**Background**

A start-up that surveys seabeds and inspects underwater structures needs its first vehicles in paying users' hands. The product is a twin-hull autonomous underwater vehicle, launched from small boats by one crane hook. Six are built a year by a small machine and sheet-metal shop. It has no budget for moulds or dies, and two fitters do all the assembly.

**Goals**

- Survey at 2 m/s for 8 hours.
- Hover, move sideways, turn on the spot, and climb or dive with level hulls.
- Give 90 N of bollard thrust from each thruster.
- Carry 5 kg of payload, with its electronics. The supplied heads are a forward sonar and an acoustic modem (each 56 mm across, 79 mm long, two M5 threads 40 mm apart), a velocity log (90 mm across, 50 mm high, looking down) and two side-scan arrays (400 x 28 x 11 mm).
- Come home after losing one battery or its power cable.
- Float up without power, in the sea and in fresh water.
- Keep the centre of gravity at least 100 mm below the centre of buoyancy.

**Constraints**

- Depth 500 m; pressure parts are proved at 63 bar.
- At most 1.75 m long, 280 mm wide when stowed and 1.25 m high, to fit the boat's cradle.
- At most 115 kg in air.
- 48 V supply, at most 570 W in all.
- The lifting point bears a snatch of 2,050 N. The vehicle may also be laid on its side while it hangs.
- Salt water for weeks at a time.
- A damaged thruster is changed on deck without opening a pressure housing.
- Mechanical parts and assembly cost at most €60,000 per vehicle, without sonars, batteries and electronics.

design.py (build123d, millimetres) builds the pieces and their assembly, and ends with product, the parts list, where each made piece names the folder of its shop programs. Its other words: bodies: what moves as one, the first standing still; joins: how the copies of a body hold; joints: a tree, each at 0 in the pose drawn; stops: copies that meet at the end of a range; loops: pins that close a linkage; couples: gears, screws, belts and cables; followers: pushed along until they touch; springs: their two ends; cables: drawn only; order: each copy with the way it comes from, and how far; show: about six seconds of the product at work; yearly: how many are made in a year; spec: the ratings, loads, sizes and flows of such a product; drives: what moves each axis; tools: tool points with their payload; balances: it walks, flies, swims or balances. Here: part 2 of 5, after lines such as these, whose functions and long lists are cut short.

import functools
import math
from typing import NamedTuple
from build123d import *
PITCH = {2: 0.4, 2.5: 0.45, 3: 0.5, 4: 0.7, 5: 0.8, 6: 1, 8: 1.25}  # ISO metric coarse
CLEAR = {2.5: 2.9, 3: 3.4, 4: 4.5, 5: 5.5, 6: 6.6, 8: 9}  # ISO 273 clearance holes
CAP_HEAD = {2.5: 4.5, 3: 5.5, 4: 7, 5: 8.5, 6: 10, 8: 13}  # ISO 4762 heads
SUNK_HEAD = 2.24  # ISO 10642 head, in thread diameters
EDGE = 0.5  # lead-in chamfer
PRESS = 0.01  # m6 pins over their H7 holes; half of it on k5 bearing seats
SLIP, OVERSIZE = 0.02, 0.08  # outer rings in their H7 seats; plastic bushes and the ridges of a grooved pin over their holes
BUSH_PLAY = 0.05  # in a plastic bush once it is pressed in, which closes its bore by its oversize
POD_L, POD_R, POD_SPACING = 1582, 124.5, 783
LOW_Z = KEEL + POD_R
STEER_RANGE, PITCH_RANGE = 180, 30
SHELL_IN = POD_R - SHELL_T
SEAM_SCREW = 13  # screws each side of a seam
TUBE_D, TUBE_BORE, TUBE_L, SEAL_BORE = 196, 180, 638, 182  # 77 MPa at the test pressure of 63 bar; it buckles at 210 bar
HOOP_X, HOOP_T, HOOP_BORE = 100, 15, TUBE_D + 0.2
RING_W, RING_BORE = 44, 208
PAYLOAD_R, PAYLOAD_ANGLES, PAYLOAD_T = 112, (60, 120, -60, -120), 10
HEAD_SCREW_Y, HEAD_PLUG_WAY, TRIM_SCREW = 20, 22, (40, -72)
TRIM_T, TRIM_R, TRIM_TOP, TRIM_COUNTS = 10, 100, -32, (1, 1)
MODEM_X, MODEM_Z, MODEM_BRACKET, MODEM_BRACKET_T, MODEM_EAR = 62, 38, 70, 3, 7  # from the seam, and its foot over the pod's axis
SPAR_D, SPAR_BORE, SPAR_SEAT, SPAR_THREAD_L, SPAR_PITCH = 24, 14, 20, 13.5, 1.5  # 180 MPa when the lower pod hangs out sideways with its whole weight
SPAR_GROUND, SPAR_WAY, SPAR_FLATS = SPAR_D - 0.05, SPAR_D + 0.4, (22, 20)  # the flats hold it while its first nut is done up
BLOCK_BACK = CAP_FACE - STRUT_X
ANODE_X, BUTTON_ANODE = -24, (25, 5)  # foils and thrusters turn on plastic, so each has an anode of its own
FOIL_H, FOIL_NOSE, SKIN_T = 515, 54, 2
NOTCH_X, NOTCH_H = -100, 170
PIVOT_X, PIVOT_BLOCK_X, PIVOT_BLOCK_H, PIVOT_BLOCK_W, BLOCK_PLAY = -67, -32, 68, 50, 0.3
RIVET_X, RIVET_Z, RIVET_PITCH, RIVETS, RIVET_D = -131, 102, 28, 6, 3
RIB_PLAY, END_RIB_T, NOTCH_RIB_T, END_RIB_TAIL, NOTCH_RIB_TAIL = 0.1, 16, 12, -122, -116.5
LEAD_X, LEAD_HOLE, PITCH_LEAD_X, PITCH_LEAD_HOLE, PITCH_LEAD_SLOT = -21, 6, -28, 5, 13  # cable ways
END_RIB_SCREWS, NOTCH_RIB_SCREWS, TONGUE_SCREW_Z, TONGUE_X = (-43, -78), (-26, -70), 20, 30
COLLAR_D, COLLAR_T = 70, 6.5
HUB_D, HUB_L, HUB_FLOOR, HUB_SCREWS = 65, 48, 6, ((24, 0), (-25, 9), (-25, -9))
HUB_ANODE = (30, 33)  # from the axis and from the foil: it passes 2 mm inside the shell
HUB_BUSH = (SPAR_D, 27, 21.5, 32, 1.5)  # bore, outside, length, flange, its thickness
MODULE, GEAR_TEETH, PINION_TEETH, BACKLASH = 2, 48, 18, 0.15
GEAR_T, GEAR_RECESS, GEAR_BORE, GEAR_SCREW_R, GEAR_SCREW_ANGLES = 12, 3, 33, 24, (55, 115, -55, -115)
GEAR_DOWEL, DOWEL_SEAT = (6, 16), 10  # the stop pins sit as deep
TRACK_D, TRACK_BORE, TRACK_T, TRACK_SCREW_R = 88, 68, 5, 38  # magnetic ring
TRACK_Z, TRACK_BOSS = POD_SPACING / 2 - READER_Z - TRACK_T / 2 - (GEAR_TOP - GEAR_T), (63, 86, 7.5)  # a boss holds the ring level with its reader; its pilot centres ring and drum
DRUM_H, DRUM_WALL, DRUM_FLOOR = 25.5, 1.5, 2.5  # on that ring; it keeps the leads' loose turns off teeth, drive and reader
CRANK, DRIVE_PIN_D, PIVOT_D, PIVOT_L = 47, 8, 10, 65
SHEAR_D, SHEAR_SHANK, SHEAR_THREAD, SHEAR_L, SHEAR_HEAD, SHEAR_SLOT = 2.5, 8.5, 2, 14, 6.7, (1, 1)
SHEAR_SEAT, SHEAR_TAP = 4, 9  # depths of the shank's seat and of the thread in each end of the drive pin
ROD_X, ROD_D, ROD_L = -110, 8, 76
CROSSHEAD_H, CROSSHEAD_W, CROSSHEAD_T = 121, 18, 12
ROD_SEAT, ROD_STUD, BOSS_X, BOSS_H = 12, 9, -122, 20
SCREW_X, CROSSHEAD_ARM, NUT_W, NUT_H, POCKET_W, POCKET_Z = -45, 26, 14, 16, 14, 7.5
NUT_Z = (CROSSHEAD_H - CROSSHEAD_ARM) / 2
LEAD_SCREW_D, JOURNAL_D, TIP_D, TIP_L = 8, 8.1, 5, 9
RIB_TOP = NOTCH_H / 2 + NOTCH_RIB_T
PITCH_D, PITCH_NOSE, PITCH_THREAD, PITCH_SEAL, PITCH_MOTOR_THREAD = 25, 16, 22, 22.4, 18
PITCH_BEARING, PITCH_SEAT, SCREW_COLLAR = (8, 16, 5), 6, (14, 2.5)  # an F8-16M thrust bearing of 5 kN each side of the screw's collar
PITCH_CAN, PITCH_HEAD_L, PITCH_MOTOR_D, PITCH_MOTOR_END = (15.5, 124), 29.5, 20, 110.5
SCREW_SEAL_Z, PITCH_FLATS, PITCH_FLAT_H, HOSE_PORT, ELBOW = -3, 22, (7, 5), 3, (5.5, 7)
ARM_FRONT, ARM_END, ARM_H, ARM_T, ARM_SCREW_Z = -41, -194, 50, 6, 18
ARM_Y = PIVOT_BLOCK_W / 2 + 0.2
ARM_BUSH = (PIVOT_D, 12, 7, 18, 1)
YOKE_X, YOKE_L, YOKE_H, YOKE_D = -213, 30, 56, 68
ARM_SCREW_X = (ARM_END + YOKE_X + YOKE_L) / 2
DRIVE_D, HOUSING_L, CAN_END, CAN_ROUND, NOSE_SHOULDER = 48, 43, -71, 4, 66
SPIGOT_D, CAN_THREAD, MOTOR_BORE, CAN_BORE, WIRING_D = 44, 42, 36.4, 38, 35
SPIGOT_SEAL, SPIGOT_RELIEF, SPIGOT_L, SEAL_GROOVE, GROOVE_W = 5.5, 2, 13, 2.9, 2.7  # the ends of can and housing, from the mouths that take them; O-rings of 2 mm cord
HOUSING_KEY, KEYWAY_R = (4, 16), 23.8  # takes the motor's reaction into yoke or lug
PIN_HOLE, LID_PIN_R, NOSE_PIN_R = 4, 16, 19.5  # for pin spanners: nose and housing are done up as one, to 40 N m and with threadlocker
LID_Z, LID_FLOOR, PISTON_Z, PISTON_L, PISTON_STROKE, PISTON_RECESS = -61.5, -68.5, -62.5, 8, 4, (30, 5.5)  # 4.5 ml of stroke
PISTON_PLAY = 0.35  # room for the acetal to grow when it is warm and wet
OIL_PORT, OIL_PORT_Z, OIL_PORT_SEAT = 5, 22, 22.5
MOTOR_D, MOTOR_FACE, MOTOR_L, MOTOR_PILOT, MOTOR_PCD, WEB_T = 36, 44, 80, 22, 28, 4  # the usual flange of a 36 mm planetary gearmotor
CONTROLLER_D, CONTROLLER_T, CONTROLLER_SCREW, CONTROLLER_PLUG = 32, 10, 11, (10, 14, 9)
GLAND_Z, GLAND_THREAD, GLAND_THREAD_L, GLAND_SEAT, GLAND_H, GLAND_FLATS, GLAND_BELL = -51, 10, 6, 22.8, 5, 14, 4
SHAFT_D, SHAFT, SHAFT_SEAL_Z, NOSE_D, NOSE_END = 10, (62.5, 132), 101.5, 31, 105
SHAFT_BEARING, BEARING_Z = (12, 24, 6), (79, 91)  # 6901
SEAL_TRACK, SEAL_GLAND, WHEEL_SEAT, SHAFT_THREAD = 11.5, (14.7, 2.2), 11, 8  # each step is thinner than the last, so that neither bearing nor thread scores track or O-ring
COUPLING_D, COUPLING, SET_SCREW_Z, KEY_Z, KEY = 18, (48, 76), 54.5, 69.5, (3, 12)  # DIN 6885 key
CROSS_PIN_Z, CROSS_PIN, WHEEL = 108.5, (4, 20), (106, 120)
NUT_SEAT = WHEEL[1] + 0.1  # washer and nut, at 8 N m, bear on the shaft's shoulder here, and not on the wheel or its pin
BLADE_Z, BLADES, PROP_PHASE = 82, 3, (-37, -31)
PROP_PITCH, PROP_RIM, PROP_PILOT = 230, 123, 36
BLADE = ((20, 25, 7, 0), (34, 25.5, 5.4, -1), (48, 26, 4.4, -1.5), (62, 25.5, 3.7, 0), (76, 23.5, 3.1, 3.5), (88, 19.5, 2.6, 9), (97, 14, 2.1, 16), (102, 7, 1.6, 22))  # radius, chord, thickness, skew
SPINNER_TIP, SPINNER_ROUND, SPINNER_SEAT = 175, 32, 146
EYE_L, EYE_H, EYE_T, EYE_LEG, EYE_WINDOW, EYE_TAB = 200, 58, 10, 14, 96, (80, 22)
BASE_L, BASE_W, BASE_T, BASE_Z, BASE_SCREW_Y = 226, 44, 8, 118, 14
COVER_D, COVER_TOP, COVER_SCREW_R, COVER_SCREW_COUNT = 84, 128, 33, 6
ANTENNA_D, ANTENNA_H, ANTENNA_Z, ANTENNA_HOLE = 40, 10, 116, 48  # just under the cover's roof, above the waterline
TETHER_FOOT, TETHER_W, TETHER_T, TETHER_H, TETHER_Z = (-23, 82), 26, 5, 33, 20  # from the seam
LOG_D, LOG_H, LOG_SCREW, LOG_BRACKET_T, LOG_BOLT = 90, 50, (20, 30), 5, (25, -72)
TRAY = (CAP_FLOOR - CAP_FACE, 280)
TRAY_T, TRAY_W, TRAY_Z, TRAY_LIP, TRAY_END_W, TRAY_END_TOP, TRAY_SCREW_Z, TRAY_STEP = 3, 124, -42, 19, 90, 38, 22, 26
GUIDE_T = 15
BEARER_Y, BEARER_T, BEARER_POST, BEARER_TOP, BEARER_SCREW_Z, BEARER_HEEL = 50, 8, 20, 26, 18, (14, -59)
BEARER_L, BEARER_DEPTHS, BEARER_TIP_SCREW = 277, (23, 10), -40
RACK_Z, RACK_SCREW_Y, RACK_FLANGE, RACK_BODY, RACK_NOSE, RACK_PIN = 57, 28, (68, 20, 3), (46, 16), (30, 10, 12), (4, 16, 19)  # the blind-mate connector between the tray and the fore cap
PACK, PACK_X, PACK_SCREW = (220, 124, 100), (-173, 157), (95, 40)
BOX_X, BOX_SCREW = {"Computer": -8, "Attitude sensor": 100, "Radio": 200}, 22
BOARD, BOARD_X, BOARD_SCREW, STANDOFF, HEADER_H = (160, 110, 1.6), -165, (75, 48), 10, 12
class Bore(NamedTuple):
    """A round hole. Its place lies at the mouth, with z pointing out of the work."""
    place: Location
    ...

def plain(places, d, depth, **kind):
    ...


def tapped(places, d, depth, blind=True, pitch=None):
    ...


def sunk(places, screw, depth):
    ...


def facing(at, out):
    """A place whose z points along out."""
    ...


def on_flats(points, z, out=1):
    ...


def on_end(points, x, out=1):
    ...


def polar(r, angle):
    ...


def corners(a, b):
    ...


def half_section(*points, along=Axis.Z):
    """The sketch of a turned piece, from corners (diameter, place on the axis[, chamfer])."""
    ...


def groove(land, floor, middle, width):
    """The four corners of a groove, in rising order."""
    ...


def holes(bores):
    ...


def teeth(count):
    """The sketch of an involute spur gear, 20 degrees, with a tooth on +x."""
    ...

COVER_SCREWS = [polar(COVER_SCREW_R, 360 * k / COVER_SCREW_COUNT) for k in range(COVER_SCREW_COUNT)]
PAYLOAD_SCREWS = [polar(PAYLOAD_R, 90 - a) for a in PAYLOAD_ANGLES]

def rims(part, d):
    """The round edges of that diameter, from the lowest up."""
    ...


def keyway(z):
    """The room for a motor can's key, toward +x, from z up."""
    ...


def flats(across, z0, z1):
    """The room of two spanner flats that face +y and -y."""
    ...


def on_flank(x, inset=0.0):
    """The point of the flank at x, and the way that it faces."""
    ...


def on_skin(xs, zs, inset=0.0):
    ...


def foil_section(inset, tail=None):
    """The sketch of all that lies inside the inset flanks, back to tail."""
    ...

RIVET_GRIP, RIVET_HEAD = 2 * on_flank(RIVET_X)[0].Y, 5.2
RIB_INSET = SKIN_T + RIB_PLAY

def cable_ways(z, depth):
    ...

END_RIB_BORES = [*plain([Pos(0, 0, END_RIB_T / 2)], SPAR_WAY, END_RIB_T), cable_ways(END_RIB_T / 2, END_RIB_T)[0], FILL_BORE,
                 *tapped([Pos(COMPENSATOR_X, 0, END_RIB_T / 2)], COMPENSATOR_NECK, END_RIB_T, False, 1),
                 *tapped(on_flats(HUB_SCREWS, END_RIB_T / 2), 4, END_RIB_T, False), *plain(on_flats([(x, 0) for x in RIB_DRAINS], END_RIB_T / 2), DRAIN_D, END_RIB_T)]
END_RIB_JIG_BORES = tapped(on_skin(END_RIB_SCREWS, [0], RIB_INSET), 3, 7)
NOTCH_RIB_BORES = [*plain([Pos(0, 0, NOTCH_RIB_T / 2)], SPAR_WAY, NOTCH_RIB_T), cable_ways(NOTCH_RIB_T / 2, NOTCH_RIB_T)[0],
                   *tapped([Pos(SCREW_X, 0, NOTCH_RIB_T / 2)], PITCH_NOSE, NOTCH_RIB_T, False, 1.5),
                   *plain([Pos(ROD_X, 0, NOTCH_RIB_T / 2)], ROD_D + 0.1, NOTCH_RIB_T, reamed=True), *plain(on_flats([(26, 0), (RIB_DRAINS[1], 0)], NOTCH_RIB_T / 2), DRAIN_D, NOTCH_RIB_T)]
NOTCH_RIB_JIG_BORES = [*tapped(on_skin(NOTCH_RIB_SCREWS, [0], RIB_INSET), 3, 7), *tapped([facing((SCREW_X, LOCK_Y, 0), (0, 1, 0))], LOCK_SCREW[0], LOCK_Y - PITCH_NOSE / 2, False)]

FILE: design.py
def rib(thickness, tail, bores):
    with BuildPart() as part:
        extrude(foil_section(RIB_INSET, tail), thickness / 2, both=True)
        add(holes(bores), mode=Mode.SUBTRACT)
    return part.part


def pitch_lead_slot():
    with BuildSketch() as slot:
        with Locations((PITCH_LEAD_X - PITCH_LEAD_SLOT / 2, 0)):
            SlotCenterToCenter(PITCH_LEAD_SLOT, PITCH_LEAD_HOLE)
    return slot.sketch


def make_end_rib():
    with BuildPart() as part:
        add(rib(END_RIB_T, END_RIB_TAIL, END_RIB_BORES + END_RIB_JIG_BORES))
        extrude(pitch_lead_slot(), END_RIB_T / 2, both=True, mode=Mode.SUBTRACT)
    return part.part


def make_notch_rib():
    return rib(NOTCH_RIB_T, NOTCH_RIB_TAIL, NOTCH_RIB_BORES + NOTCH_RIB_JIG_BORES)


GEAR_SCREWS = [polar(GEAR_SCREW_R, a) for a in GEAR_SCREW_ANGLES]
GEAR_DOWELS = [(0, side * GEAR_SCREW_R) for side in (1, -1)]
HUB_BORES = [*cable_ways(HUB_L, HUB_L), *plain(on_flats(HUB_SCREWS, HUB_L), CLEAR[4], HUB_L, recess=(8, HUB_L - HUB_FLOOR)), *tapped(on_flats(GEAR_SCREWS, HUB_L), 4, 13),
             *plain(on_flats(GEAR_DOWELS, HUB_L), GEAR_DOWEL[0], DOWEL_SEAT + EDGE, blind=True, reamed=True)]
HUB_ANODE_SEAT = facing((0, *HUB_ANODE), (0, 1, 0))
HUB_ANODE_BORE = Bore(HUB_ANODE_SEAT * Pos(0, 0, HUB_D / 2 - HUB_ANODE[0]), 4, 11, PITCH[4], True, recess=(BUTTON_ANODE[0] + 1, HUB_D / 2 - HUB_ANODE[0]))


def make_hub():
    seat = HUB_L - HUB_BUSH[2]
    with BuildPart() as part:
        revolve(half_section((SPAR_D + 1, 0, EDGE), (COLLAR_D, 0, EDGE), (COLLAR_D, COLLAR_T, EDGE), (HUB_D, COLLAR_T), (HUB_D, HUB_L, EDGE),
                             (HUB_BUSH[1], HUB_L, EDGE), (HUB_BUSH[1], seat), (SPAR_D + 1, seat)), Axis.Z)
        add(holes([*HUB_BORES, HUB_ANODE_BORE]), mode=Mode.SUBTRACT)
    return part.part


TRACK_SCREWS = [polar(TRACK_SCREW_R, a) for a in (0, 120, 240)]
GEAR_BORES = [*cable_ways(GEAR_T, GEAR_T - GEAR_RECESS), *plain(on_flats(GEAR_SCREWS, GEAR_T), CLEAR[4], GEAR_T - GEAR_RECESS), *tapped(on_flats(TRACK_SCREWS, TRACK_Z), 3, TRACK_Z, False),
              *plain(on_flats(GEAR_DOWELS, GEAR_RECESS, -1), GEAR_DOWEL[0], GEAR_T - GEAR_RECESS, reamed=True)]


def gear_blank():
    tip, (inside, outside, pilot) = MODULE * (GEAR_TEETH + 2), TRACK_BOSS
    return half_section((HUB_D + 0.1, 0, EDGE), (tip, 0), (tip, GEAR_T), (outside, GEAR_T), (outside, TRACK_Z), (TRACK_BORE - 0.1, TRACK_Z), (TRACK_BORE - 0.1, TRACK_Z + pilot, EDGE),
                        (inside, TRACK_Z + pilot, EDGE), (inside, GEAR_T), (GEAR_BORE, GEAR_T), (GEAR_BORE, GEAR_RECESS), (HUB_D + 0.1, GEAR_RECESS))


def make_steering_gear():
    with BuildPart() as part:
        extrude(teeth(GEAR_TEETH), TRACK_Z + TRACK_BOSS[2], dir=(0, 0, 1))
        revolve(gear_blank(), Axis.Z, mode=Mode.INTERSECT)
        add(holes(GEAR_BORES), mode=Mode.SUBTRACT)
    return part.part


DRUM_BORES = sunk(on_flats(TRACK_SCREWS, DRUM_FLOOR), 3, DRUM_FLOOR)


def make_cable_drum():
    inside = TRACK_D - 2 * DRUM_WALL
    with BuildPart() as part:
        revolve(half_section((TRACK_BORE, 0, 0.3), (TRACK_D, 0), (TRACK_D, DRUM_H, EDGE), (inside, DRUM_H, EDGE), (inside, DRUM_FLOOR), (TRACK_BORE, DRUM_FLOOR)), Axis.Z)
        add(holes(DRUM_BORES), mode=Mode.SUBTRACT)
    return part.part


PIN_SLOT_DEPTH = CROSS_PIN_Z + CROSS_PIN[0] / 2 - WHEEL[0]


def pin_slot(play=0.05):
    with BuildSketch(Plane.XY.offset(WHEEL[0])) as slot:
        SlotOverall(CROSS_PIN[1] + CROSS_PIN[0] + 1, CROSS_PIN[0] + play, rotation=90)
    return slot.sketch


def pinion_blank():
    tip = MODULE * (PINION_TEETH + 2)
    return half_section((WHEEL_SEAT + 0.03, WHEEL[0]), (tip, WHEEL[0]), (tip, WHEEL[1]), (WHEEL_SEAT + 0.03, WHEEL[1]))


def make_pinion():
    with BuildPart() as part:
        extrude(Pos(0, 0, WHEEL[0]) * teeth(PINION_TEETH), WHEEL[1] - WHEEL[0], dir=(0, 0, 1))
        add(holes([Bore(Pos(0, 0, WHEEL[1]), WHEEL_SEAT + 0.03, WHEEL[1] - WHEEL[0])]), mode=Mode.SUBTRACT)
        extrude(pin_slot(), PIN_SLOT_DEPTH, mode=Mode.SUBTRACT)
    return part.part


# ================================================================ pitch linkage
PIVOT_BLOCK_TOP, PIVOT_BLOCK_FRONT, TONGUE_Y = PIVOT_BLOCK_H / 2 - BLOCK_PLAY, PIVOT_BLOCK_X - BLOCK_PLAY - PIVOT_X, on_flank(LEAD_X, RIB_INSET)[0].Y
PIVOT_BLOCK_BORES = [Bore(Pos(-PIVOT_X, 0, PIVOT_BLOCK_TOP), SPAR_WAY, 2 * PIVOT_BLOCK_TOP), Bore(Pos(LEAD_X - PIVOT_X, 0, PIVOT_BLOCK_TOP), LEAD_HOLE, 2 * PIVOT_BLOCK_TOP),
                     Bore(Pos(SCREW_X - PIVOT_X, 0, POCKET_Z), CLEAR[TIP_D], TIP_L + 1, blind=True)]  # the last only steadies the screw's tip
PIVOT_BLOCK_JIG_BORES = [Bore(facing((0, PIVOT_BLOCK_W / 2, 0), (0, 1, 0)), PIVOT_D, PIVOT_BLOCK_W, reamed=True),
                         *tapped([Pos(-PIVOT_X, 0, 0) * place for place in on_skin(NOTCH_RIB_SCREWS[:1], (TONGUE_SCREW_Z, -TONGUE_SCREW_Z), RIB_INSET)], 3, 7)]


def pivot_block_outline():
    with BuildSketch() as outline:
        add(Pos(-PIVOT_X, 0) * foil_section(RIB_INSET, PIVOT_X))  # the tongue fills the foil and takes the thruster's side load
        with Locations((TONGUE_X - PIVOT_X, 0)):
            Rectangle(FOIL_NOSE, PIVOT_BLOCK_W, align=(Align.MIN, Align.CENTER), mode=Mode.SUBTRACT)
        with Locations((PIVOT_BLOCK_FRONT, 0)):
            RectangleRounded(PIVOT_BLOCK_FRONT + PIVOT_X - NOTCH_X, PIVOT_BLOCK_W, 2, align=(Align.MAX, Align.CENTER))
    return outline.sketch


def pivot_block_pocket():
    with BuildSketch() as pocket:
        with Locations((SCREW_X - PIVOT_X + NUT_W, 0)):
            RectangleRounded(-NOTCH_X, POCKET_W, 5.5, align=(Align.MAX, Align.CENTER))
    return pocket.sketch


def make_pivot_block():
    with BuildPart() as part:
        extrude(pivot_block_outline(), PIVOT_BLOCK_TOP, both=True)
        extrude(Pos(0, 0, POCKET_Z) * pivot_block_pocket(), PIVOT_BLOCK_H, mode=Mode.SUBTRACT)
        add(holes(PIVOT_BLOCK_BORES + PIVOT_BLOCK_JIG_BORES), mode=Mode.SUBTRACT)
    return part.part


ROD_SEATS = [facing((0, 0, side * (CROSSHEAD_H / 2 - ROD_SEAT)), (0, 0, side)) for side in (1, -1)]
CROSSHEAD_BORES = [*tapped(ROD_SEATS, 5, ROD_STUD + 2), Bore(Pos(SCREW_X - ROD_X, 0, CROSSHEAD_H / 2), CLEAR[8], CROSSHEAD_ARM)]
PIN_TRAVEL = CRANK * (1 - math.cos(math.radians(PITCH_RANGE)))


def crosshead_outline():
    front = SCREW_X - ROD_X + NUT_W / 2 + 4
    with BuildSketch() as outline:
        RectangleRounded(CROSSHEAD_W, CROSSHEAD_H, 3)
        with Locations((front, NUT_Z)):
            RectangleRounded(front + CROSSHEAD_W / 2, CROSSHEAD_ARM, 3, align=(Align.MAX, Align.CENTER))
        fillet(outline.vertices().sort_by_distance((CROSSHEAD_W / 2, NUT_Z - CROSSHEAD_ARM / 2))[0], 5.5)
        Polygon((0, BOSS_H), (BOSS_X - ROD_X, BOSS_H / 4), (BOSS_X - ROD_X, -BOSS_H / 4), (0, -BOSS_H), align=None)  # wall behind the slot
        fillet([v for v in outline.vertices() if v.X < 0 and abs(v.Y) < BOSS_H], 5.5)
        with Locations((SCREW_X - ROD_X, NUT_Z)):
            RectangleRounded(NUT_W + 0.1, NUT_H + 0.1, 2.5, mode=Mode.SUBTRACT)  # the nut floats in this window
        with Locations((PIVOT_X - CRANK + PIN_TRAVEL / 2 - ROD_X, 0)):
            SlotCenterToCenter(PIN_TRAVEL + 1.2, DRIVE_PIN_D + 0.08, mode=Mode.SUBTRACT)
    return outline.sketch


def make_crosshead():
    with BuildPart() as part:
        extrude(Plane.XZ * crosshead_outline(), CROSSHEAD_T / 2, both=True)
        with Locations(*ROD_SEATS):
            Cylinder(ROD_D / 2, ROD_SEAT, align=(Align.CENTER, Align.CENTER, Align.MIN), mode=Mode.SUBTRACT)
        add(holes(CROSSHEAD_BORES), mode=Mode.SUBTRACT)
    return part.part


NUT_BORE = Bore(Pos(0, 0, NUT_H / 2), LEAD_SCREW_D, NUT_H, PITCH[LEAD_SCREW_D])


def pitch_nut_outline():
    with BuildSketch() as outline:
        RectangleRounded(NUT_W, NUT_H, 2.5)
    return outline.sketch


def make_pitch_nut():
    with BuildPart() as part:
        extrude(Plane.XZ * pitch_nut_outline(), CROSSHEAD_T / 2, both=True)
        add(holes([NUT_BORE]), mode=Mode.SUBTRACT)
    return part.part


ROD_SLOT, ROD_GROUND, ROD_END = (1.5, 2), ROD_D - 0.05, ROD_SEAT + ROD_L


def make_guide_rod():
    with BuildPart() as part:
        revolve(half_section((0, -ROD_STUD), (5, -ROD_STUD, 0.6), (5, -2), (3.9, -2), (3.9, 0), (ROD_GROUND, 0, 0.3), (ROD_GROUND, ROD_END, EDGE), (0, ROD_END)), Axis.Z)
        with Locations((0, 0, ROD_END)):
            Box(2 * ROD_D, ROD_SLOT[0], 2 * ROD_SLOT[1], mode=Mode.SUBTRACT)  # for a screwdriver
    return part.part


DRIVE_PIN_BORES = [Bore(facing((0, 0, end * ARM_Y), (0, 0, end)), SHEAR_THREAD, SHEAR_TAP, PITCH[SHEAR_THREAD], True, recess=(SHEAR_D, SHEAR_SEAT)) for end in (1, -1)]


def make_drive_pin():
    with BuildPart() as part:
        revolve(half_section((0, ARM_Y), (DRIVE_PIN_D, ARM_Y, EDGE), (DRIVE_PIN_D, -ARM_Y, EDGE), (0, -ARM_Y)), Axis.Z)
        add(holes(DRIVE_PIN_BORES), mode=Mode.SUBTRACT)
    return part.part


def make_shear_screw():
    shank, land = SHEAR_D - SLIP, 0.2
    with BuildPart() as part:
        revolve(half_section((0, -SHEAR_L), (SHEAR_THREAD, -SHEAR_L, 0.3), (SHEAR_THREAD, -SHEAR_SHANK), (shank, -SHEAR_SHANK, 0.1),
                             (shank, (shank - SHEAR_HEAD) / 2), (SHEAR_HEAD - 2 * land, -land), (SHEAR_HEAD - 2 * land, 0), (0, 0)), Axis.Z)
        Box(2 * SHEAR_HEAD, SHEAR_SLOT[0], 2 * SHEAR_SLOT[1], mode=Mode.SUBTRACT)  # for a screwdriver
    return part.part


# z of the pitch actuator's pieces counts from the top of its rib
COLLAR_Z = PITCH_SEAT + PITCH_BEARING[2]
THRUST_TOP = COLLAR_Z + SCREW_COLLAR[1] + PITCH_BEARING[2]  # the gearmotor is screwed down onto the upper bearing until the screw has no end play
SCREW_FOOT, SCREW_TOP, TANG = POCKET_Z + 1 - RIB_TOP, THRUST_TOP + 8, (2, 5)


def make_lead_screw():
    tip, seat, (collar, thickness) = TIP_D - 0.08, PITCH_BEARING[0], SCREW_COLLAR
    with BuildPart() as part:
        revolve(half_section((0, SCREW_FOOT - TIP_L + math.sqrt(3)), (2, SCREW_FOOT - TIP_L), (tip, SCREW_FOOT - TIP_L, 0.3), (tip, SCREW_FOOT), (LEAD_SCREW_D, SCREW_FOOT, 0.9),
                             (LEAD_SCREW_D, -NOTCH_RIB_T - 3), (6.3, -NOTCH_RIB_T - 3), (6.3, -NOTCH_RIB_T), (seat, -NOTCH_RIB_T),
                             *groove(seat, JOURNAL_D - 2.5, SCREW_SEAL_Z, 2), (seat, COLLAR_Z), (collar, COLLAR_Z, 0.3), (collar, COLLAR_Z + thickness, 0.3), (seat, COLLAR_Z + thickness),
                             (seat, SCREW_TOP, 0.3), (0, SCREW_TOP)), Axis.Z)
        with Locations((0, 0, SCREW_TOP)):
            Box(2 * seat, TANG[0], 2 * TANG[1], mode=Mode.SUBTRACT)  # takes the gearmotor's tang
    return part.part


PITCH_GROOVE, PITCH_NECK = PITCH_CAN[0] + 2.7, (PITCH_CAN[0] + 5.5, PITCH_CAN[0] + 7.5)
OIL_ROOM = (11, 1)  # round the journal, under the bearing
HOSE_BORE = Bore(facing((-PITCH_FLATS / 2, 0, PITCH_FLAT_H[0] / 2), (-1, 0, 0)), HOSE_PORT, (PITCH_FLATS - OIL_ROOM[0]) / 2, PITCH[HOSE_PORT])


def make_pitch_head():
    land, top, seat, relief = PITCH_SEAL - 0.08, THRUST_TOP - EDGE, PITCH_BEARING[1] + 0.2, PITCH_MOTOR_THREAD + 0.2
    with BuildPart() as part:
        revolve(half_section((JOURNAL_D, -NOTCH_RIB_T, 0.3), (PITCH_NOSE, -NOTCH_RIB_T, 1), (PITCH_NOSE, -3), (13.8, -3), (13.8, 0), (PITCH_D, 0, 0.3), (PITCH_D, PITCH_CAN[0], 0.3),
                             (land, PITCH_CAN[0]), *groove(land, 20.8, PITCH_GROOVE, 1.4), (land, PITCH_NECK[0]), (20.6, PITCH_NECK[0]), (20.6, PITCH_NECK[1]), (PITCH_THREAD, PITCH_NECK[1]),
                             (PITCH_THREAD, PITCH_HEAD_L, 0.5), (PITCH_MOTOR_THREAD, PITCH_HEAD_L), (PITCH_MOTOR_THREAD, top + 2), (relief, top + 2), (relief, top), (seat, top, 0.3),
                             (seat, PITCH_SEAT), (OIL_ROOM[0], PITCH_SEAT), OIL_ROOM, (JOURNAL_D, OIL_ROOM[1], EDGE)), Axis.Z)
        add(Rot(0, 0, 90) * flats(PITCH_FLATS, 0, PITCH_FLAT_H[0]), mode=Mode.SUBTRACT)
        add(holes([HOSE_BORE]), mode=Mode.SUBTRACT)
    return part.part


def make_pitch_can():
    mouth, top = PITCH_CAN
    with BuildPart() as part:
        revolve(half_section((PITCH_SEAL, mouth, 0.3), (PITCH_D, mouth), (PITCH_D, top, 1), (GLAND_THREAD, top), (GLAND_THREAD, top - 6), (PITCH_MOTOR_D + 1, top - 6),
                             (PITCH_MOTOR_D + 1, PITCH_HEAD_L + 2.5), (22.2, PITCH_HEAD_L + 2.5), (22.2, PITCH_HEAD_L + 0.5), (PITCH_THREAD, PITCH_HEAD_L + 0.5),
                             (PITCH_THREAD, mouth + 6), (PITCH_SEAL, mouth + 6)), Axis.Z)
        add(flats(PITCH_FLATS, top - PITCH_FLAT_H[1], top), mode=Mode.SUBTRACT)
    return part.part


ARM_SCREWS = [(ARM_SCREW_X - PIVOT_X, side * ARM_SCREW_Z) for side in (1, -1)]
SHEAR_SCREW_SEAT = Pos(-CRANK, 0, ARM_T)
ARM_BORES = [Bore(Pos(0, 0, ARM_T), ARM_BUSH[1], ARM_T, reamed=True, sink=ARM_BUSH[1] + 0.6), Bore(SHEAR_SCREW_SEAT, SHEAR_D, ARM_T, reamed=True, sink=SHEAR_HEAD),
             *sunk(on_flats(ARM_SCREWS, ARM_T), 4, ARM_T)]


def fork_arm_outline():
    with BuildSketch() as outline:
        with Locations((ARM_FRONT - PIVOT_X, 0)):
            RectangleRounded(ARM_FRONT - ARM_END - 0.1, ARM_H, 2, align=(Align.MAX, Align.CENTER))
    return outline.sketch


def make_fork_arm():
    with BuildPart() as part:
        extrude(fork_arm_outline(), ARM_T)
        add(holes(ARM_BORES), mode=Mode.SUBTRACT)
    return part.part


YOKE_STEP = YOKE_X - ARM_END
YOKE_BORES = tapped([facing((x, y, YOKE_X - ARM_SCREW_X), (0, y, 0)) for x, y in corners(ARM_SCREW_Z, ARM_Y)], 4, 7.5)


def yoke_outline(half_width):
    with BuildSketch() as outline:
        Circle(YOKE_D / 2)
        Rectangle(YOKE_H, 2 * half_width, mode=Mode.INTERSECT)
    return outline.sketch


def make_yoke():
    with BuildPart() as part:
        extrude(yoke_outline(ARM_Y + ARM_T), YOKE_STEP)
        extrude(yoke_outline(ARM_Y), -YOKE_L)
        add(holes([Bore(Pos(0, 0, 0), SPIGOT_D, YOKE_L)]), mode=Mode.SUBTRACT)
        chamfer(rims(part, SPIGOT_D), EDGE)
        add([keyway(-YOKE_L), *holes(YOKE_BORES)], mode=Mode.SUBTRACT)
    return part.part


# ================================================================ drive unit, the same in thrusters and steering
WEB_TOP = MOTOR_FACE + WEB_T
MOTOR_SCREWS = [polar(MOTOR_PCD / 2, a) for a in (45, 135, 225, 315)]
OIL_WAYS = [(side * (MOTOR_BORE / 2 - 1.1), 0) for side in (1, -1)]  # oil reaches the nose through these
HOUSING_BORES = [*plain(on_flats(MOTOR_SCREWS, WEB_TOP), CLEAR[3], WEB_T), *plain(on_flats(OIL_WAYS, WEB_TOP), 2, WEB_T)]
OIL_PLUG = facing((0, -OIL_PORT_SEAT, OIL_PORT_Z), (0, -1, 0))  # the drive is tested under vacuum and filled here
OIL_BORE = Bore(OIL_PLUG * Pos(0, 0, DRIVE_D / 2 - OIL_PORT_SEAT), OIL_PORT, (DRIVE_D - MOTOR_BORE) / 2, PITCH[OIL_PORT], recess=(11, DRIVE_D / 2 - OIL_PORT_SEAT))
HOUSING_KEY_SEAT = Plane((SPIGOT_D / 2 - 2.5, 0, -YOKE_L / 2), x_dir=(0, 0, 1), z_dir=(1, 0, 0))


def key_outline(size, tight=2 * PRESS):
    """The P9 seat, or with nothing taken off its width the key."""
    with BuildSketch() as outline:
        SlotOverall(size[1], size[0] - tight)
    return outline.sketch


def spigot_end(start):
    """The corners of the can's or the housing's end: O-ring, relief and thread."""
    land, neck, thread_start = SPIGOT_D - 0.08, CAN_THREAD - 1.6, SPIGOT_SEAL + SPIGOT_RELIEF
    return [(d, start + z, *edge) for d, z, *edge in (*groove(land, SPIGOT_D - 3.2, SEAL_GROOVE, GROOVE_W), (land, SPIGOT_SEAL, 0.3), (neck, SPIGOT_SEAL), (neck, thread_start),
                                                      (CAN_THREAD, thread_start), (CAN_THREAD, SPIGOT_L, 0.8), (MOTOR_BORE, SPIGOT_L, EDGE))]


MOUTH_THREAD, MOUTH_L = (SPIGOT_SEAL + 0.3, SPIGOT_L + 0.5), SPIGOT_L + 2


def spigot_seat(start):
    """The corners of the housing's or the nose's mouth, which takes such an end."""
    first, last = MOUTH_THREAD
    return [(d, start + z, *edge) for d, z, *edge in ((DRIVE_D, 0, 0.3), (SPIGOT_D, 0, EDGE), (SPIGOT_D, first), (CAN_THREAD, first), (CAN_THREAD, last), (CAN_THREAD + 0.4, last), (CAN_THREAD + 0.4, MOUTH_L))]


def make_drive_housing():
    land, pilot = SPIGOT_D - 0.08, MOTOR_PILOT + 0.05
    with BuildPart() as part:
        revolve(half_section(*spigot_seat(0)[::-1], (DRIVE_D, HOUSING_L, 0.3), (land, HOUSING_L), *spigot_end(HOUSING_L),
                             (MOTOR_BORE, WEB_TOP), (pilot, WEB_TOP), (pilot, MOTOR_FACE, 0.3), (MOTOR_BORE, MOTOR_FACE), (MOTOR_BORE, MOUTH_L, EDGE)), Axis.Z)
        add(holes([*HOUSING_BORES, OIL_BORE]), mode=Mode.SUBTRACT)
    return part.part


GLAND_PLACE = facing((-GLAND_SEAT, 0, GLAND_Z), (-1, 0, 0))
GLAND_BORE = Bore(GLAND_PLACE * Pos(0, 0, DRIVE_D / 2 - GLAND_SEAT), GLAND_THREAD, (DRIVE_D - WIRING_D) / 2 + 0.5, 1, recess=(GLAND_FLATS + 3, DRIVE_D / 2 - GLAND_SEAT))
WIRING, CAN_TAIL = (PISTON_Z + (PISTON_L + PISTON_STROKE) / 2, GLAND_Z + 8), LID_FLOOR + 0.3


def make_motor_can():
    # gland and keyseat lie opposite each other in this one piece, so the gland points down between the arms wherever the threads end
    land, neck = SPIGOT_D - 0.08, CAN_THREAD - 1.6
    with BuildPart() as part:
        revolve(half_section((DRIVE_D, -YOKE_L, 0.3), (land, -YOKE_L), *spigot_end(0), (MOTOR_BORE, WIRING[1]), (WIRING_D, WIRING[1] - 1), (WIRING_D, WIRING[0]), (CAN_BORE, WIRING[0]),
                             (CAN_BORE, CAN_TAIL, 0.7), (CAN_THREAD, CAN_TAIL, 0.7), (CAN_THREAD, LID_Z - 2), (neck, LID_Z - 2), (neck, LID_Z), (DRIVE_D, LID_Z, 0.3)), Axis.Z)
        extrude(HOUSING_KEY_SEAT * key_outline(HOUSING_KEY), HOUSING_KEY[0], mode=Mode.SUBTRACT)
        add(holes([GLAND_BORE]), mode=Mode.SUBTRACT)
    return part.part


LID_BORES = plain(on_flats([(side * LID_PIN_R, 0) for side in (1, -1)], CAN_END, -1), PIN_HOLE, LID_FLOOR - CAN_END)  # for a pin spanner; they let the sea onto the piston, and show where it stands
LID_ANODE_BORE = Bore(facing((0, 0, CAN_END), (0, 0, -1)), 4, LID_FLOOR - CAN_END, PITCH[4])


def make_can_lid():
    # The anode lies on a bare spot of the end face, and its screw is tapped through the floor and locked by a nut. Bare threads and seats lead on to can, housing, nose, yoke and arms.
    with BuildPart() as part:
        revolve(half_section((0, CAN_END), (DRIVE_D, CAN_END), (DRIVE_D, LID_Z, 0.3), (CAN_THREAD, LID_Z), (CAN_THREAD, LID_FLOOR + 1.5), (CAN_THREAD + 0.4, LID_FLOOR + 1.5),
                             (CAN_THREAD + 0.4, LID_FLOOR), (0, LID_FLOOR)), Axis.Z)
        fillet(rims(part, DRIVE_D)[0], CAN_ROUND)
        add(holes([*LID_BORES, LID_ANODE_BORE]), mode=Mode.SUBTRACT)
    return part.part


SPRING_SEAT = PISTON_Z - PISTON_L / 2 + PISTON_RECESS[1]


def make_piston():
    land, back, crown = CAN_BORE - PISTON_PLAY, PISTON_Z - PISTON_L / 2, PISTON_Z + PISTON_L / 2
    with BuildPart() as part:
        revolve(half_section((0, SPRING_SEAT), (PISTON_RECESS[0], SPRING_SEAT), (PISTON_RECESS[0], back), (land, back, 0.3), *groove(land, CAN_BORE - 3.4, PISTON_Z, GROOVE_W), (land, crown, 0.3), (0, crown)), Axis.Z)
    return part.part


CIRCLIP = (25.2, 1.2)  # DIN 472: groove, thickness
SEAT_END = BEARING_Z[1] + SHAFT_BEARING[2]
NOSE_BORES = plain(on_flats([(side * NOSE_PIN_R, 0) for side in (1, -1)], NOSE_SHOULDER), PIN_HOLE, PIN_HOLE, blind=True)  # for a pin spanner, under the propeller's skirt


def make_bearing_nose():
    # the shaft's O-ring is squeezed a ninth; it runs in oil, on a ground track
    seat, way, room, clip = SHAFT_BEARING[1] + SLIP, SEAL_TRACK + 0.15, SHAFT_BEARING[1] + 1, CIRCLIP[1] + 0.1
    with BuildPart() as part:
        revolve(half_section(*spigot_seat(HOUSING_L)[::-1], (DRIVE_D, NOSE_SHOULDER, EDGE), (NOSE_D, NOSE_SHOULDER), (NOSE_D, NOSE_END, 1), (way, NOSE_END, 0.3),
                             *groove(way, SEAL_GLAND[0], SHAFT_SEAL_Z, SEAL_GLAND[1])[::-1], (way, SEAT_END + 0.5), (20, SEAT_END + 0.5), (20, SEAT_END), (seat, SEAT_END),
                             *groove(seat, CIRCLIP[0], BEARING_Z[0] - clip / 2, clip)[::-1], (seat, COUPLING[1] - 1), (room, COUPLING[1] - 2), (room, HOUSING_L + MOUTH_L, EDGE)), Axis.Z)
        add(holes(NOSE_BORES), mode=Mode.SUBTRACT)
    return part.part


KEY_FLOOR = SHAFT_D / 2 - 1.8
KEY_SEAT = Plane((KEY_FLOOR, 0, KEY_Z), x_dir=(0, 0, 1), z_dir=(1, 0, 0))
SHAFT_CROSS_BORE = Bore(facing((0, WHEEL_SEAT / 2, CROSS_PIN_Z), (0, 1, 0)), CROSS_PIN[0], WHEEL_SEAT, reamed=True)
SHAFT_END_BORE = Bore(Pos(0, 0, SHAFT[1]), 4, 7.5, PITCH[4], True)
TRACK_SPAN, SHAFT_RELIEF = (SEAT_END + 0.3, NOSE_END), NUT_SEAT + 2

def make_drive_shaft(track=SEAL_TRACK):
    seat, step, collar = SHAFT_BEARING[0] + PRESS / 2, COUPLING[1] + 0.5, (BEARING_Z[0] + SHAFT_BEARING[2], BEARING_Z[1])
    with BuildPart() as part:
        revolve(half_section((0, SHAFT[0]), (SHAFT_D, SHAFT[0], 0.3), (SHAFT_D, step), (seat, step, 0.3), (seat, collar[0]), (14.5, collar[0], 0.2), (14.5, collar[1], 0.2), (seat, collar[1]),
                             (seat, SEAT_END), (track, TRACK_SPAN[0]), (track, TRACK_SPAN[1]), (WHEEL_SEAT, WHEEL[0]), (WHEEL_SEAT, NUT_SEAT, 0.2), (6.3, NUT_SEAT), (6.3, SHAFT_RELIEF),
                             (SHAFT_THREAD, SHAFT_RELIEF), (SHAFT_THREAD, SHAFT[1], 0.8), (0, SHAFT[1])), Axis.Z)
        extrude(KEY_SEAT * key_outline(KEY), SHAFT_D, mode=Mode.SUBTRACT)
        add(holes([SHAFT_CROSS_BORE, SHAFT_END_BORE]), mode=Mode.SUBTRACT)
    return part.part


KEYWAY_TO = SHAFT_D / 2 + 1.4
SET_SCREW_BORE = Bore(facing((-COUPLING_D / 2, 0, SET_SCREW_Z), (-1, 0, 0)), 4, (COUPLING_D - SHAFT_D) / 2, PITCH[4])


def make_coupling():
    bore = SHAFT_D + 0.03
    with BuildPart() as part:
        revolve(half_section((bore, COUPLING[0], 0.3), (COUPLING_D, COUPLING[0], EDGE), (COUPLING_D, COUPLING[1], EDGE), (bore, COUPLING[1], 0.3)), Axis.Z)
        with Locations((0, 0, COUPLING[0])):
            Box(KEYWAY_TO, KEY[0] + 0.03, COUPLING[1] - COUPLING[0], align=(Align.MIN, Align.CENTER, Align.MIN), mode=Mode.SUBTRACT)
        add(holes([SET_SCREW_BORE]), mode=Mode.SUBTRACT)
    return part.part


def make_propeller():
    with BuildPart() as blade:
        for radius, chord, thickness, skew in BLADE:
            angle = math.degrees(math.atan(PROP_PITCH / (2 * math.pi * radius)))
            along = Vector(0, *polar(1, angle))
            with BuildSketch(Plane(Vector(radius, 0, BLADE_Z) + along * skew, x_dir=along, z_dir=(1, 0, 0))):
                Ellipse(chord / 2, thickness / 2)
        loft()
    with BuildPart() as part:
        revolve(half_section((NOSE_D + 2, NOSE_SHOULDER + 1, EDGE), (DRIVE_D, NOSE_SHOULDER + 1), (DRIVE_D, PROP_RIM), (PROP_PILOT, PROP_RIM, EDGE), (PROP_PILOT, WHEEL[1]),
                             (WHEEL_SEAT + 0.3, WHEEL[1]), (WHEEL_SEAT + 0.3, WHEEL[0]), (NOSE_D + 2, WHEEL[0])), Axis.Z)
        with PolarLocations(0, BLADES, start_angle=0):
            add(blade.part)
        extrude(pin_slot(0.3), PIN_SLOT_DEPTH, mode=Mode.SUBTRACT)
    return part.part


def make_spinner():
    pilot = PROP_PILOT - 0.3
    with BuildPart() as part:
        with BuildSketch(Plane.XZ):
            with Locations((0, SPINNER_TIP - SPINNER_ROUND)):
                Ellipse(DRIVE_D / 2, SPINNER_ROUND)
                Rectangle(DRIVE_D, SPINNER_ROUND, align=Align.MIN, mode=Mode.INTERSECT)
        revolve(axis=Axis.Z)
        revolve(half_section((0, WHEEL[1] + 0.4), (pilot, WHEEL[1] + 0.4, EDGE), (pilot, PROP_RIM), (DRIVE_D, PROP_RIM), (DRIVE_D, SPINNER_TIP - SPINNER_ROUND), (0, SPINNER_TIP - SPINNER_ROUND)), Axis.Z)
        revolve(half_section((0, WHEEL[1]), (20, WHEEL[1]), (20, SHAFT[1] + 2), (CLEAR[4], SHAFT[1] + 2), (CLEAR[4], SPINNER_SEAT), (8, SPINNER_SEAT), (8, SPINNER_TIP), (0, SPINNER_TIP)), Axis.Z, mode=Mode.SUBTRACT)
    return part.part


# ================================================================ fittings on the pods
BASE_SCREWS = on_flats(corners(HOOP_X, BASE_SCREW_Y), BASE_T)
BASE_BORES = sunk(BASE_SCREWS, 6, BASE_T)


def eye_base_outline():
    with BuildSketch() as outline:
        RectangleRounded(BASE_L, BASE_W, 4)
        with Locations(*[(side * EYE_TAB[0], 0) for side in (1, -1)]):
            Rectangle(EYE_TAB[1] + 0.6, EYE_T + 0.6, mode=Mode.SUBTRACT)
    return outline.sketch


def make_eye_base():
    with BuildPart() as part:
        extrude(eye_base_outline(), BASE_T)
        add(holes(BASE_BORES), mode=Mode.SUBTRACT)
    return part.part


def eye_outline():
    slope = math.atan2(EYE_H, EYE_L / 2)
    inner = EYE_H + 3 - EYE_LEG / math.cos(slope)
    window = [(-EYE_WINDOW / 2, inner - EYE_WINDOW / 2 * math.tan(slope)), (0, inner), (EYE_WINDOW / 2, inner - EYE_WINDOW / 2 * math.tan(slope))]
    with BuildSketch() as outline:
        Polygon((-EYE_L / 2, 0), (-EYE_WINDOW / 2, 0), *window, (EYE_WINDOW / 2, 0), (EYE_L / 2, 0), (EYE_L / 2, 3), (0, EYE_H + 3), (-EYE_L / 2, 3), align=None)
        fillet(outline.vertices().sort_by(Axis.Y)[-1], 2 * EYE_LEG)
        fillet([outline.vertices().sort_by_distance(corner)[0] for corner in window], EYE_LEG)
        with Locations(*[(side * EYE_TAB[0], 0) for side in (1, -1)]):
            Rectangle(EYE_TAB[1], BASE_T - 1, align=(Align.CENTER, Align.MAX))
    return outline.sketch


def make_lifting_eye():
    with BuildPart() as part:
        extrude(Plane.XZ * eye_outline(), EYE_T / 2, both=True)
    return part.part


def make_antenna_cover():
    with BuildPart() as part:
        revolve(half_section((0, COVER_TOP), (COVER_D, COVER_TOP, 1.5), (COVER_D, ANTENNA_Z), (0, ANTENNA_Z)), Axis.Z)
        Cylinder(POD_R, 2 * COVER_D, rotation=(0, 90, 0), mode=Mode.SUBTRACT)
        revolve(half_section((0, POD_R + 1), (ANTENNA_HOLE - 2, POD_R + 1), (ANTENNA_HOLE - 2, ANTENNA_Z, EDGE), (0, ANTENNA_Z)), Axis.Z)
        with Locations((0, 0, ANTENNA_Z)):
            Cylinder(ANTENNA_D / 2 + 0.2, ANTENNA_H, align=(Align.CENTER, Align.CENTER, Align.MIN), mode=Mode.SUBTRACT)
        add(holes(plain(on_flats(COVER_SCREWS, COVER_TOP), CLEAR[3], COVER_TOP - ANTENNA_Z)), mode=Mode.SUBTRACT)
    return part.part


def angle_section(foot, upright, thickness):
    """The sketch of a sheet bent square, inside radius one thickness: the heel lies at the origin, the foot along +x, the upright along +y."""
    with BuildSketch() as section:
        Polygon((0, 0), (foot, 0), (foot, thickness), (thickness, thickness), (thickness, upright), (0, upright), align=None)
        fillet(section.vertices().sort_by_distance((thickness, thickness))[0], thickness)
        fillet(section.vertices().sort_by_distance((0, 0))[0], 2 * thickness)
    return section.sketch


TETHER_SCREWS = on_flats([(TETHER_FOOT[1] + side * SEAM_SCREW, 0) for side in (1, -1)], TETHER_T)
TETHER_BORES = [*sunk(TETHER_SCREWS, 4, TETHER_T), Bore(facing((0, 0, TETHER_Z), (-1, 0, 0)), 12.2, TETHER_T)]


def make_tether_bracket():
    with BuildPart() as part:
        extrude(Plane.XZ * angle_section(TETHER_FOOT[1] - TETHER_FOOT[0], TETHER_H, TETHER_T), TETHER_W / 2, both=True)
        add(holes(TETHER_BORES), mode=Mode.SUBTRACT)
    return part.part


LOG_TOP = LOG_H - LOW_Z
LOG_BRACKET, LOG_SLOT = (LOG_SCREW[0] + 10 - BLOCK_BACK, 84, 31), (22, 30)  # foot, width, upright; start and width of the cable slot
LOG_BRACKET_BORES = tapped(on_flats([(x - BLOCK_BACK, y) for x, y in corners(*LOG_SCREW)], 0, -1), 5, LOG_BRACKET_T, False)
LOG_BOLTS = on_end([(side * LOG_BOLT[0], LOG_BOLT[1] - LOG_TOP) for side in (1, -1)], LOG_BRACKET_T)


def log_slot():
    with BuildSketch() as slot:
        with Locations((LOG_SLOT[0], 0)):
            SlotOverall(2 * LOG_BRACKET[0], LOG_SLOT[1], align=(Align.MIN, Align.CENTER))
    return slot.sketch


def make_log_bracket():
    with BuildPart() as part:
        extrude(Plane.XZ * angle_section(LOG_BRACKET[0], LOG_BRACKET[2], LOG_BRACKET_T), LOG_BRACKET[1] / 2, both=True)
        extrude(log_slot(), LOG_BRACKET_T, mode=Mode.SUBTRACT)
        add(holes([*LOG_BRACKET_BORES, *plain(LOG_BOLTS, CLEAR[6], LOG_BRACKET_T)]), mode=Mode.SUBTRACT)
    return part.part


HEAD_SCREWS = [(side * HEAD_SCREW_Y, 0) for side in (1, -1)]
TRIM_SCREWS = [(side * TRIM_SCREW[0], TRIM_SCREW[1]) for side in (1, -1)]
PAYLOAD_BORES = [*plain(on_end(PAYLOAD_SCREWS + HEAD_SCREWS, PAYLOAD_T), CLEAR[5], PAYLOAD_T), *tapped(on_end(TRIM_SCREWS, PAYLOAD_T), 5, PAYLOAD_T, False)]
TRIM_BORES = plain(on_end(TRIM_SCREWS, TRIM_T), CLEAR[5], TRIM_T)
MODEM_FOOT = (MODEM_X - RING_W / 2, MODEM_Z - MODEM_BRACKET_T)  # the modem's axis from the bracket's heel, and that heel over the pod's axis
MODEM_BOLTS = [(y, z - MODEM_FOOT[1]) for y, z in PAYLOAD_SCREWS if z > 0]
MODEM_BRACKET_BORES = [*plain(on_end(MODEM_BOLTS, MODEM_BRACKET_T), CLEAR[5], MODEM_BRACKET_T),
                       *plain(on_flats([(MODEM_FOOT[0], y) for y, _ in HEAD_SCREWS], MODEM_BRACKET_T), CLEAR[5], MODEM_BRACKET_T), Bore(Pos(MODEM_FOOT[0], 0, MODEM_BRACKET_T), HEAD_PLUG_WAY, MODEM_BRACKET_T)]  # the last passes its plug


def modem_ears():
    """The bar that reaches across the seam ring."""
    y, z = MODEM_BOLTS[0]
    with BuildSketch() as ears:
        with Locations((0, z)):
            SlotCenterToCenter(2 * y, 2 * MODEM_EAR)
    return ears.sketch


def make_modem_bracket():
    with BuildPart() as part:
        extrude(Plane.XZ * angle_section(MODEM_BRACKET, MODEM_BOLTS[0][1], MODEM_BRACKET_T), MODEM_BRACKET / 2, both=True)
        extrude(Plane.YZ * modem_ears(), MODEM_BRACKET_T)
        add(holes(MODEM_BRACKET_BORES), mode=Mode.SUBTRACT)
    return part.part


def payload_outline():
    with BuildSketch() as outline:
        Circle(SHELL_IN - 1)
        Circle(HEAD_PLUG_WAY / 2, mode=Mode.SUBTRACT)  # passes the head's plug
        with PolarLocations(72, 3, 0, 270):
            Circle(24, mode=Mode.SUBTRACT)  # flood holes
    return outline.sketch


def make_payload_plate():
    with BuildPart() as part:
        extrude(Plane.YZ * payload_outline(), PAYLOAD_T)
        add(holes(PAYLOAD_BORES), mode=Mode.SUBTRACT)
    return part.part


def trim_outline():
    with BuildSketch() as outline:
        Circle(TRIM_R)
        with Locations((0, TRIM_TOP)):
            Rectangle(2 * TRIM_R, TRIM_R, align=(Align.CENTER, Align.MAX), mode=Mode.INTERSECT)
        fillet([v for v in outline.vertices() if abs(v.Y - TRIM_TOP) < 0.01], 5)
    return outline.sketch


def make_trim_weight():
    with BuildPart() as part:
        extrude(Plane.YZ * trim_outline(), TRIM_T)
        add(holes(TRIM_BORES), mode=Mode.SUBTRACT)
    return part.part


# ================================================================ inside the housings
TRAY_FLOOR = TRAY_Z - TRAY_T
PACK_SCREWS = [(middle + x, y) for middle in PACK_X for x, y in corners(*PACK_SCREW)]
BOX_SCREWS = [(side * BOX_SCREW, side * BOX_SCREW) for side in (1, -1)]
BOARD_HOLES = [(column * BOARD_SCREW[0], side * BOARD_SCREW[1]) for column in (1, 0, -1) for side in (1, -1)]
BOARD_SCREWS = [(BOARD_X + x, y) for x, y in BOARD_HOLES]
BEARER_TIPS = [(BEARER_TIP_SCREW, side * BEARER_Y) for side in (1, -1)]
TRAY_JIG_BORES = plain(on_flats(BEARER_TIPS, TRAY_Z), CLEAR[4], TRAY_T)
TRAY_HOLES = [*[(spot, CLEAR[5]) for spot in PACK_SCREWS], *[((middle + x, y), CLEAR[4]) for middle in BOX_X.values() for x, y in BOX_SCREWS], *[(spot, CLEAR[3]) for spot in BOARD_SCREWS],
              ((BOX_X["Computer"], 0), 8)]  # the last for the leak probes' wires
TRAY_SCREWS = [facing((x + out * TRAY_T, 0, side * TRAY_SCREW_Z), (out, 0, 0)) for x, out in zip(TRAY, (1, -1)) for side in (1, -1)]


def make_tray():
    length, middle = TRAY[1] - TRAY[0], sum(TRAY) / 2
    with BuildPart() as part:
        for turn in (0, 180):
            place = Pos(middle, 0, TRAY_FLOOR) * Rot(0, 0, turn)
            extrude(place * Pos(-length / 2, 0, 0) * (Plane.XZ * angle_section(length / 2, TRAY_END_TOP - TRAY_FLOOR, TRAY_T)), TRAY_END_W / 2, both=True)
            extrude(place * Pos(0, -TRAY_W / 2, TRAY_T) * Rot(0, 180, 0) * (Plane.YZ * angle_section(TRAY_W / 2, TRAY_LIP, TRAY_T)), length / 2 - TRAY_STEP, both=True)
        add(holes([*[Bore(Pos(*spot, TRAY_Z), d, TRAY_T) for spot, d in TRAY_HOLES], *plain(TRAY_SCREWS, CLEAR[6], TRAY_T), *TRAY_JIG_BORES]), mode=Mode.SUBTRACT)
    return part.part


BEARER_SCREWS = on_end([(0, side * BEARER_SCREW_Z) for side in (1, -1)], TRAY[0] + BEARER_POST)
BEARER_BORES = [*plain(BEARER_SCREWS, CLEAR[4], BEARER_POST), *tapped([Pos(BEARER_TIP_SCREW, 0, TRAY_FLOOR)], 4, BEARER_DEPTHS[1] + 1, False)]


def bearer_outline():
    back, tip, (heel, heel_z) = TRAY[0], TRAY[0] + BEARER_L, BEARER_HEEL
    root, end = (TRAY_FLOOR - depth for depth in BEARER_DEPTHS)
    with BuildSketch() as outline:
        Polygon((back, BEARER_TOP), (back, heel_z), (back + heel, heel_z), (back + BEARER_POST, root), (back + 2 * BEARER_POST, root), (tip, end), (tip, TRAY_FLOOR),
                (back + BEARER_POST, TRAY_FLOOR), (back + BEARER_POST, BEARER_TOP), align=None)  # the heel clears the rim of the cap's recess
        fillet(outline.vertices().sort_by_distance((back + BEARER_POST, TRAY_FLOOR))[0], 5)
    return outline.sketch


def make_tray_bearer():
    with BuildPart() as part:
        extrude(Plane.XZ * bearer_outline(), BEARER_T / 2, both=True)
        add(holes(BEARER_BORES), mode=Mode.SUBTRACT)
    return part.part


GUIDE_BORES = [*tapped(on_end([(0, side * TRAY_SCREW_Z) for side in (1, -1)], GUIDE_T), 6, GUIDE_T, False), *tapped(on_end([(side * RACK_SCREW_Y, RACK_Z) for side in (1, -1)], GUIDE_T), 4, GUIDE_T, False)]


def guide_outline():
    with BuildSketch() as outline:
        Circle(TUBE_BORE / 2 - 0.6)
        Rectangle(TRAY_END_W, TUBE_BORE, mode=Mode.INTERSECT)
        with Locations((0, RACK_Z)):
            RectangleRounded(RACK_BODY[0] + 0.6, RACK_BODY[1] + 0.6, 2, mode=Mode.SUBTRACT)
    return outline.sketch


def make_tray_guide():
    with BuildPart() as part:
        extrude(Plane.YZ * guide_outline(), GUIDE_T)
        add(holes(GUIDE_BORES), mode=Mode.SUBTRACT)
    return part.part


def make_power_board():
    with BuildPart() as part:
        with BuildSketch():
            Rectangle(*BOARD[:2])
            with Locations(*BOARD_HOLES):
                Circle(1.6, mode=Mode.SUBTRACT)
        extrude(amount=BOARD[2])
    return part.part


# ================================================================ bought parts
def turned(*points):
    with BuildPart() as part:
        revolve(half_section(*points), Axis.Z)
    return part.part


def socketed(body, top, key, depth):
    with BuildPart() as part:
        add(body)
        with BuildSketch(Plane.XY.offset(top)):
            RegularPolygon(key / 2, 6, major_radius=False)
        extrude(amount=-depth, mode=Mode.SUBTRACT)
    return part.part


@functools.cache
def cap_screw(d, length):
    return socketed(turned((0, -length), (d, -length, 0.1 * d), (d, 0), (CAP_HEAD[d], 0), (CAP_HEAD[d], d, 0.1 * d), (0, d)), d, 0.8 * d, 0.55 * d)


@functools.cache
def sunk_screw(d, length):
    return socketed(turned((0, -length), (d, -length, 0.1 * d), (d, (1 - SUNK_HEAD) * d / 2), (SUNK_HEAD * d, 0), (0, 0)), 0, 0.63 * d, 0.44 * d)


def set_screw(d, length):
    return socketed(turned((0, -length), (d, -length, 0.12 * d), (d, 0), (0, 0)), 0, d / 2, 0.39 * length)


def tapping_screw(d, length):
    return turned((0, -length), (0.6, -length), (d, 2.3 - length), (d, 0), (5.5, 0), (5.5, 2.4, 1), (0, 2.4))


def hexagon(flats, height, bore=0):
    with BuildPart() as part:
        with BuildSketch():
            RegularPolygon(flats / 2, 6, major_radius=False)
            if bore:
                Circle(bore / 2, mode=Mode.SUBTRACT)
        extrude(amount=height)
    return part.part


def ring(bore, outside, height):
    return turned((bore, 0), (outside, 0), (outside, height), (bore, height))


def lock_nut():
    with BuildPart() as part:
        add([hexagon(13, 6.8, SHAFT_THREAD), turned((SHAFT_THREAD, 6.8), (12.2, 6.8), (12.2, 9.2, 0.9), (SHAFT_THREAD, 9.2))])
    return part.part


def dowel(d, length):
    return turned((0, 0), (d + PRESS, 0, 0.1 * d), (d + PRESS, length, 0.1 * d), (0, length))


def grooved_pin(d, length):
    """The ridges of its middle third are drawn as a band."""
    return turned((0, 0), (d, 0, 0.1 * d), (d, length / 3), (d + OVERSIZE, length / 3 + 2), (d + OVERSIZE, 2 * length / 3 - 2), (d, 2 * length / 3), (d, length, 0.1 * d), (0, length))


def half_grooved_pin(d, length):
    """The ridges of its seated half, which grow toward the middle, are drawn as a cone."""
    return turned((0, 0), (d, 0, 0.1 * d), (d, 1), (d + OVERSIZE, length / 2 - 1), (d, length / 2), (d, length, 0.1 * d), (0, length))


def grommet(hole, bore, flange, barb, panel, lip):
    return turned((bore, -panel - lip, EDGE), (hole - 1, -panel - lip), (barb, -panel), (hole, -panel), (hole, 0), (flange, 0), (flange, lip, 0.8), (bore, lip, EDGE))


def o_ring(bore, cord):
    with BuildPart() as part:
        Torus((bore + cord) / 2, cord / 2)
    return part.part


def bearing_rings(bore, outside, width):
    race = bore + 0.32 * (outside - bore)
    return turned((bore, 0, 0.3), (race, 0), (race, width), (bore, width, 0.3)), turned((race + 0.5, 0), (outside, 0, 0.3), (outside, width, 0.3), (race + 0.5, width))


def thrust_washers(bore, outside, height):
    """The housing washer, and the shaft washer with its cage of balls."""
    washer = 0.3 * height
    return turned((bore + 0.2, 0, 0.3), (outside, 0, 0.3), (outside, washer), (bore + 0.2, washer)), turned((bore + 0.4, washer), (outside - 0.4, washer), (outside - 0.4, height, 0.3), (bore, height, 0.3), (bore, height - washer), (bore + 0.4, height - washer))


def flanged_bush(bore, outside, length, flange, thickness):
    """As it is sold, before the press fit closes its bore."""
    free = bore + BUSH_PLAY + OVERSIZE
    return turned((free, thickness - length), (outside + OVERSIZE, thickness - length, 0.4), (outside + OVERSIZE, 0), (flange, 0), (flange, thickness), (free, thickness, 0.3))


def open_ring(bore, outside, thickness, gap):
    with BuildPart() as part:
        add(ring(bore, outside, thickness))
        Box(outside, gap, 3 * thickness, align=(Align.MIN, Align.CENTER, Align.CENTER), mode=Mode.SUBTRACT)
    return part.part


def parallel_key(size):
    with BuildPart() as part:
        extrude(key_outline(size, 0), size[0])
    return part.part


def rivet():
    """Countersunk at both ends and shaved flush with the skin."""
    head = RIVET_GRIP / 2
    with BuildPart() as part:
        add(turned((0, -head - 1), (RIVET_HEAD, -head - 1), (RIVET_HEAD, -head), (RIVET_D, (RIVET_HEAD - RIVET_D) / 2 - head), (RIVET_D, head - (RIVET_HEAD - RIVET_D) / 2), (RIVET_HEAD, head), (RIVET_HEAD, head + 1), (0, head + 1)))
        extrude(Pos(-RIVET_X, 0, 0) * (Plane.XZ * foil_section(0)), RIVET_HEAD, both=True, mode=Mode.INTERSECT)
    return part.part


def drilled(body, bores):
    with BuildPart() as part:
        add(body)
        add(holes(bores), mode=Mode.SUBTRACT)
    return part.part


def unit_threads(places, d, depth):
    """The tapped holes of a bought unit."""
    return plain(places, d, depth, blind=True)


MOTOR_BACK = MOTOR_FACE - MOTOR_L
CONTROLLER_SCREWS = [(0, side * CONTROLLER_SCREW) for side in (1, -1)]
MOTOR_BORES = [*unit_threads(on_flats(MOTOR_SCREWS, MOTOR_FACE), 3, 7), *unit_threads(on_flats(CONTROLLER_SCREWS, MOTOR_BACK, -1), 3, 6)]
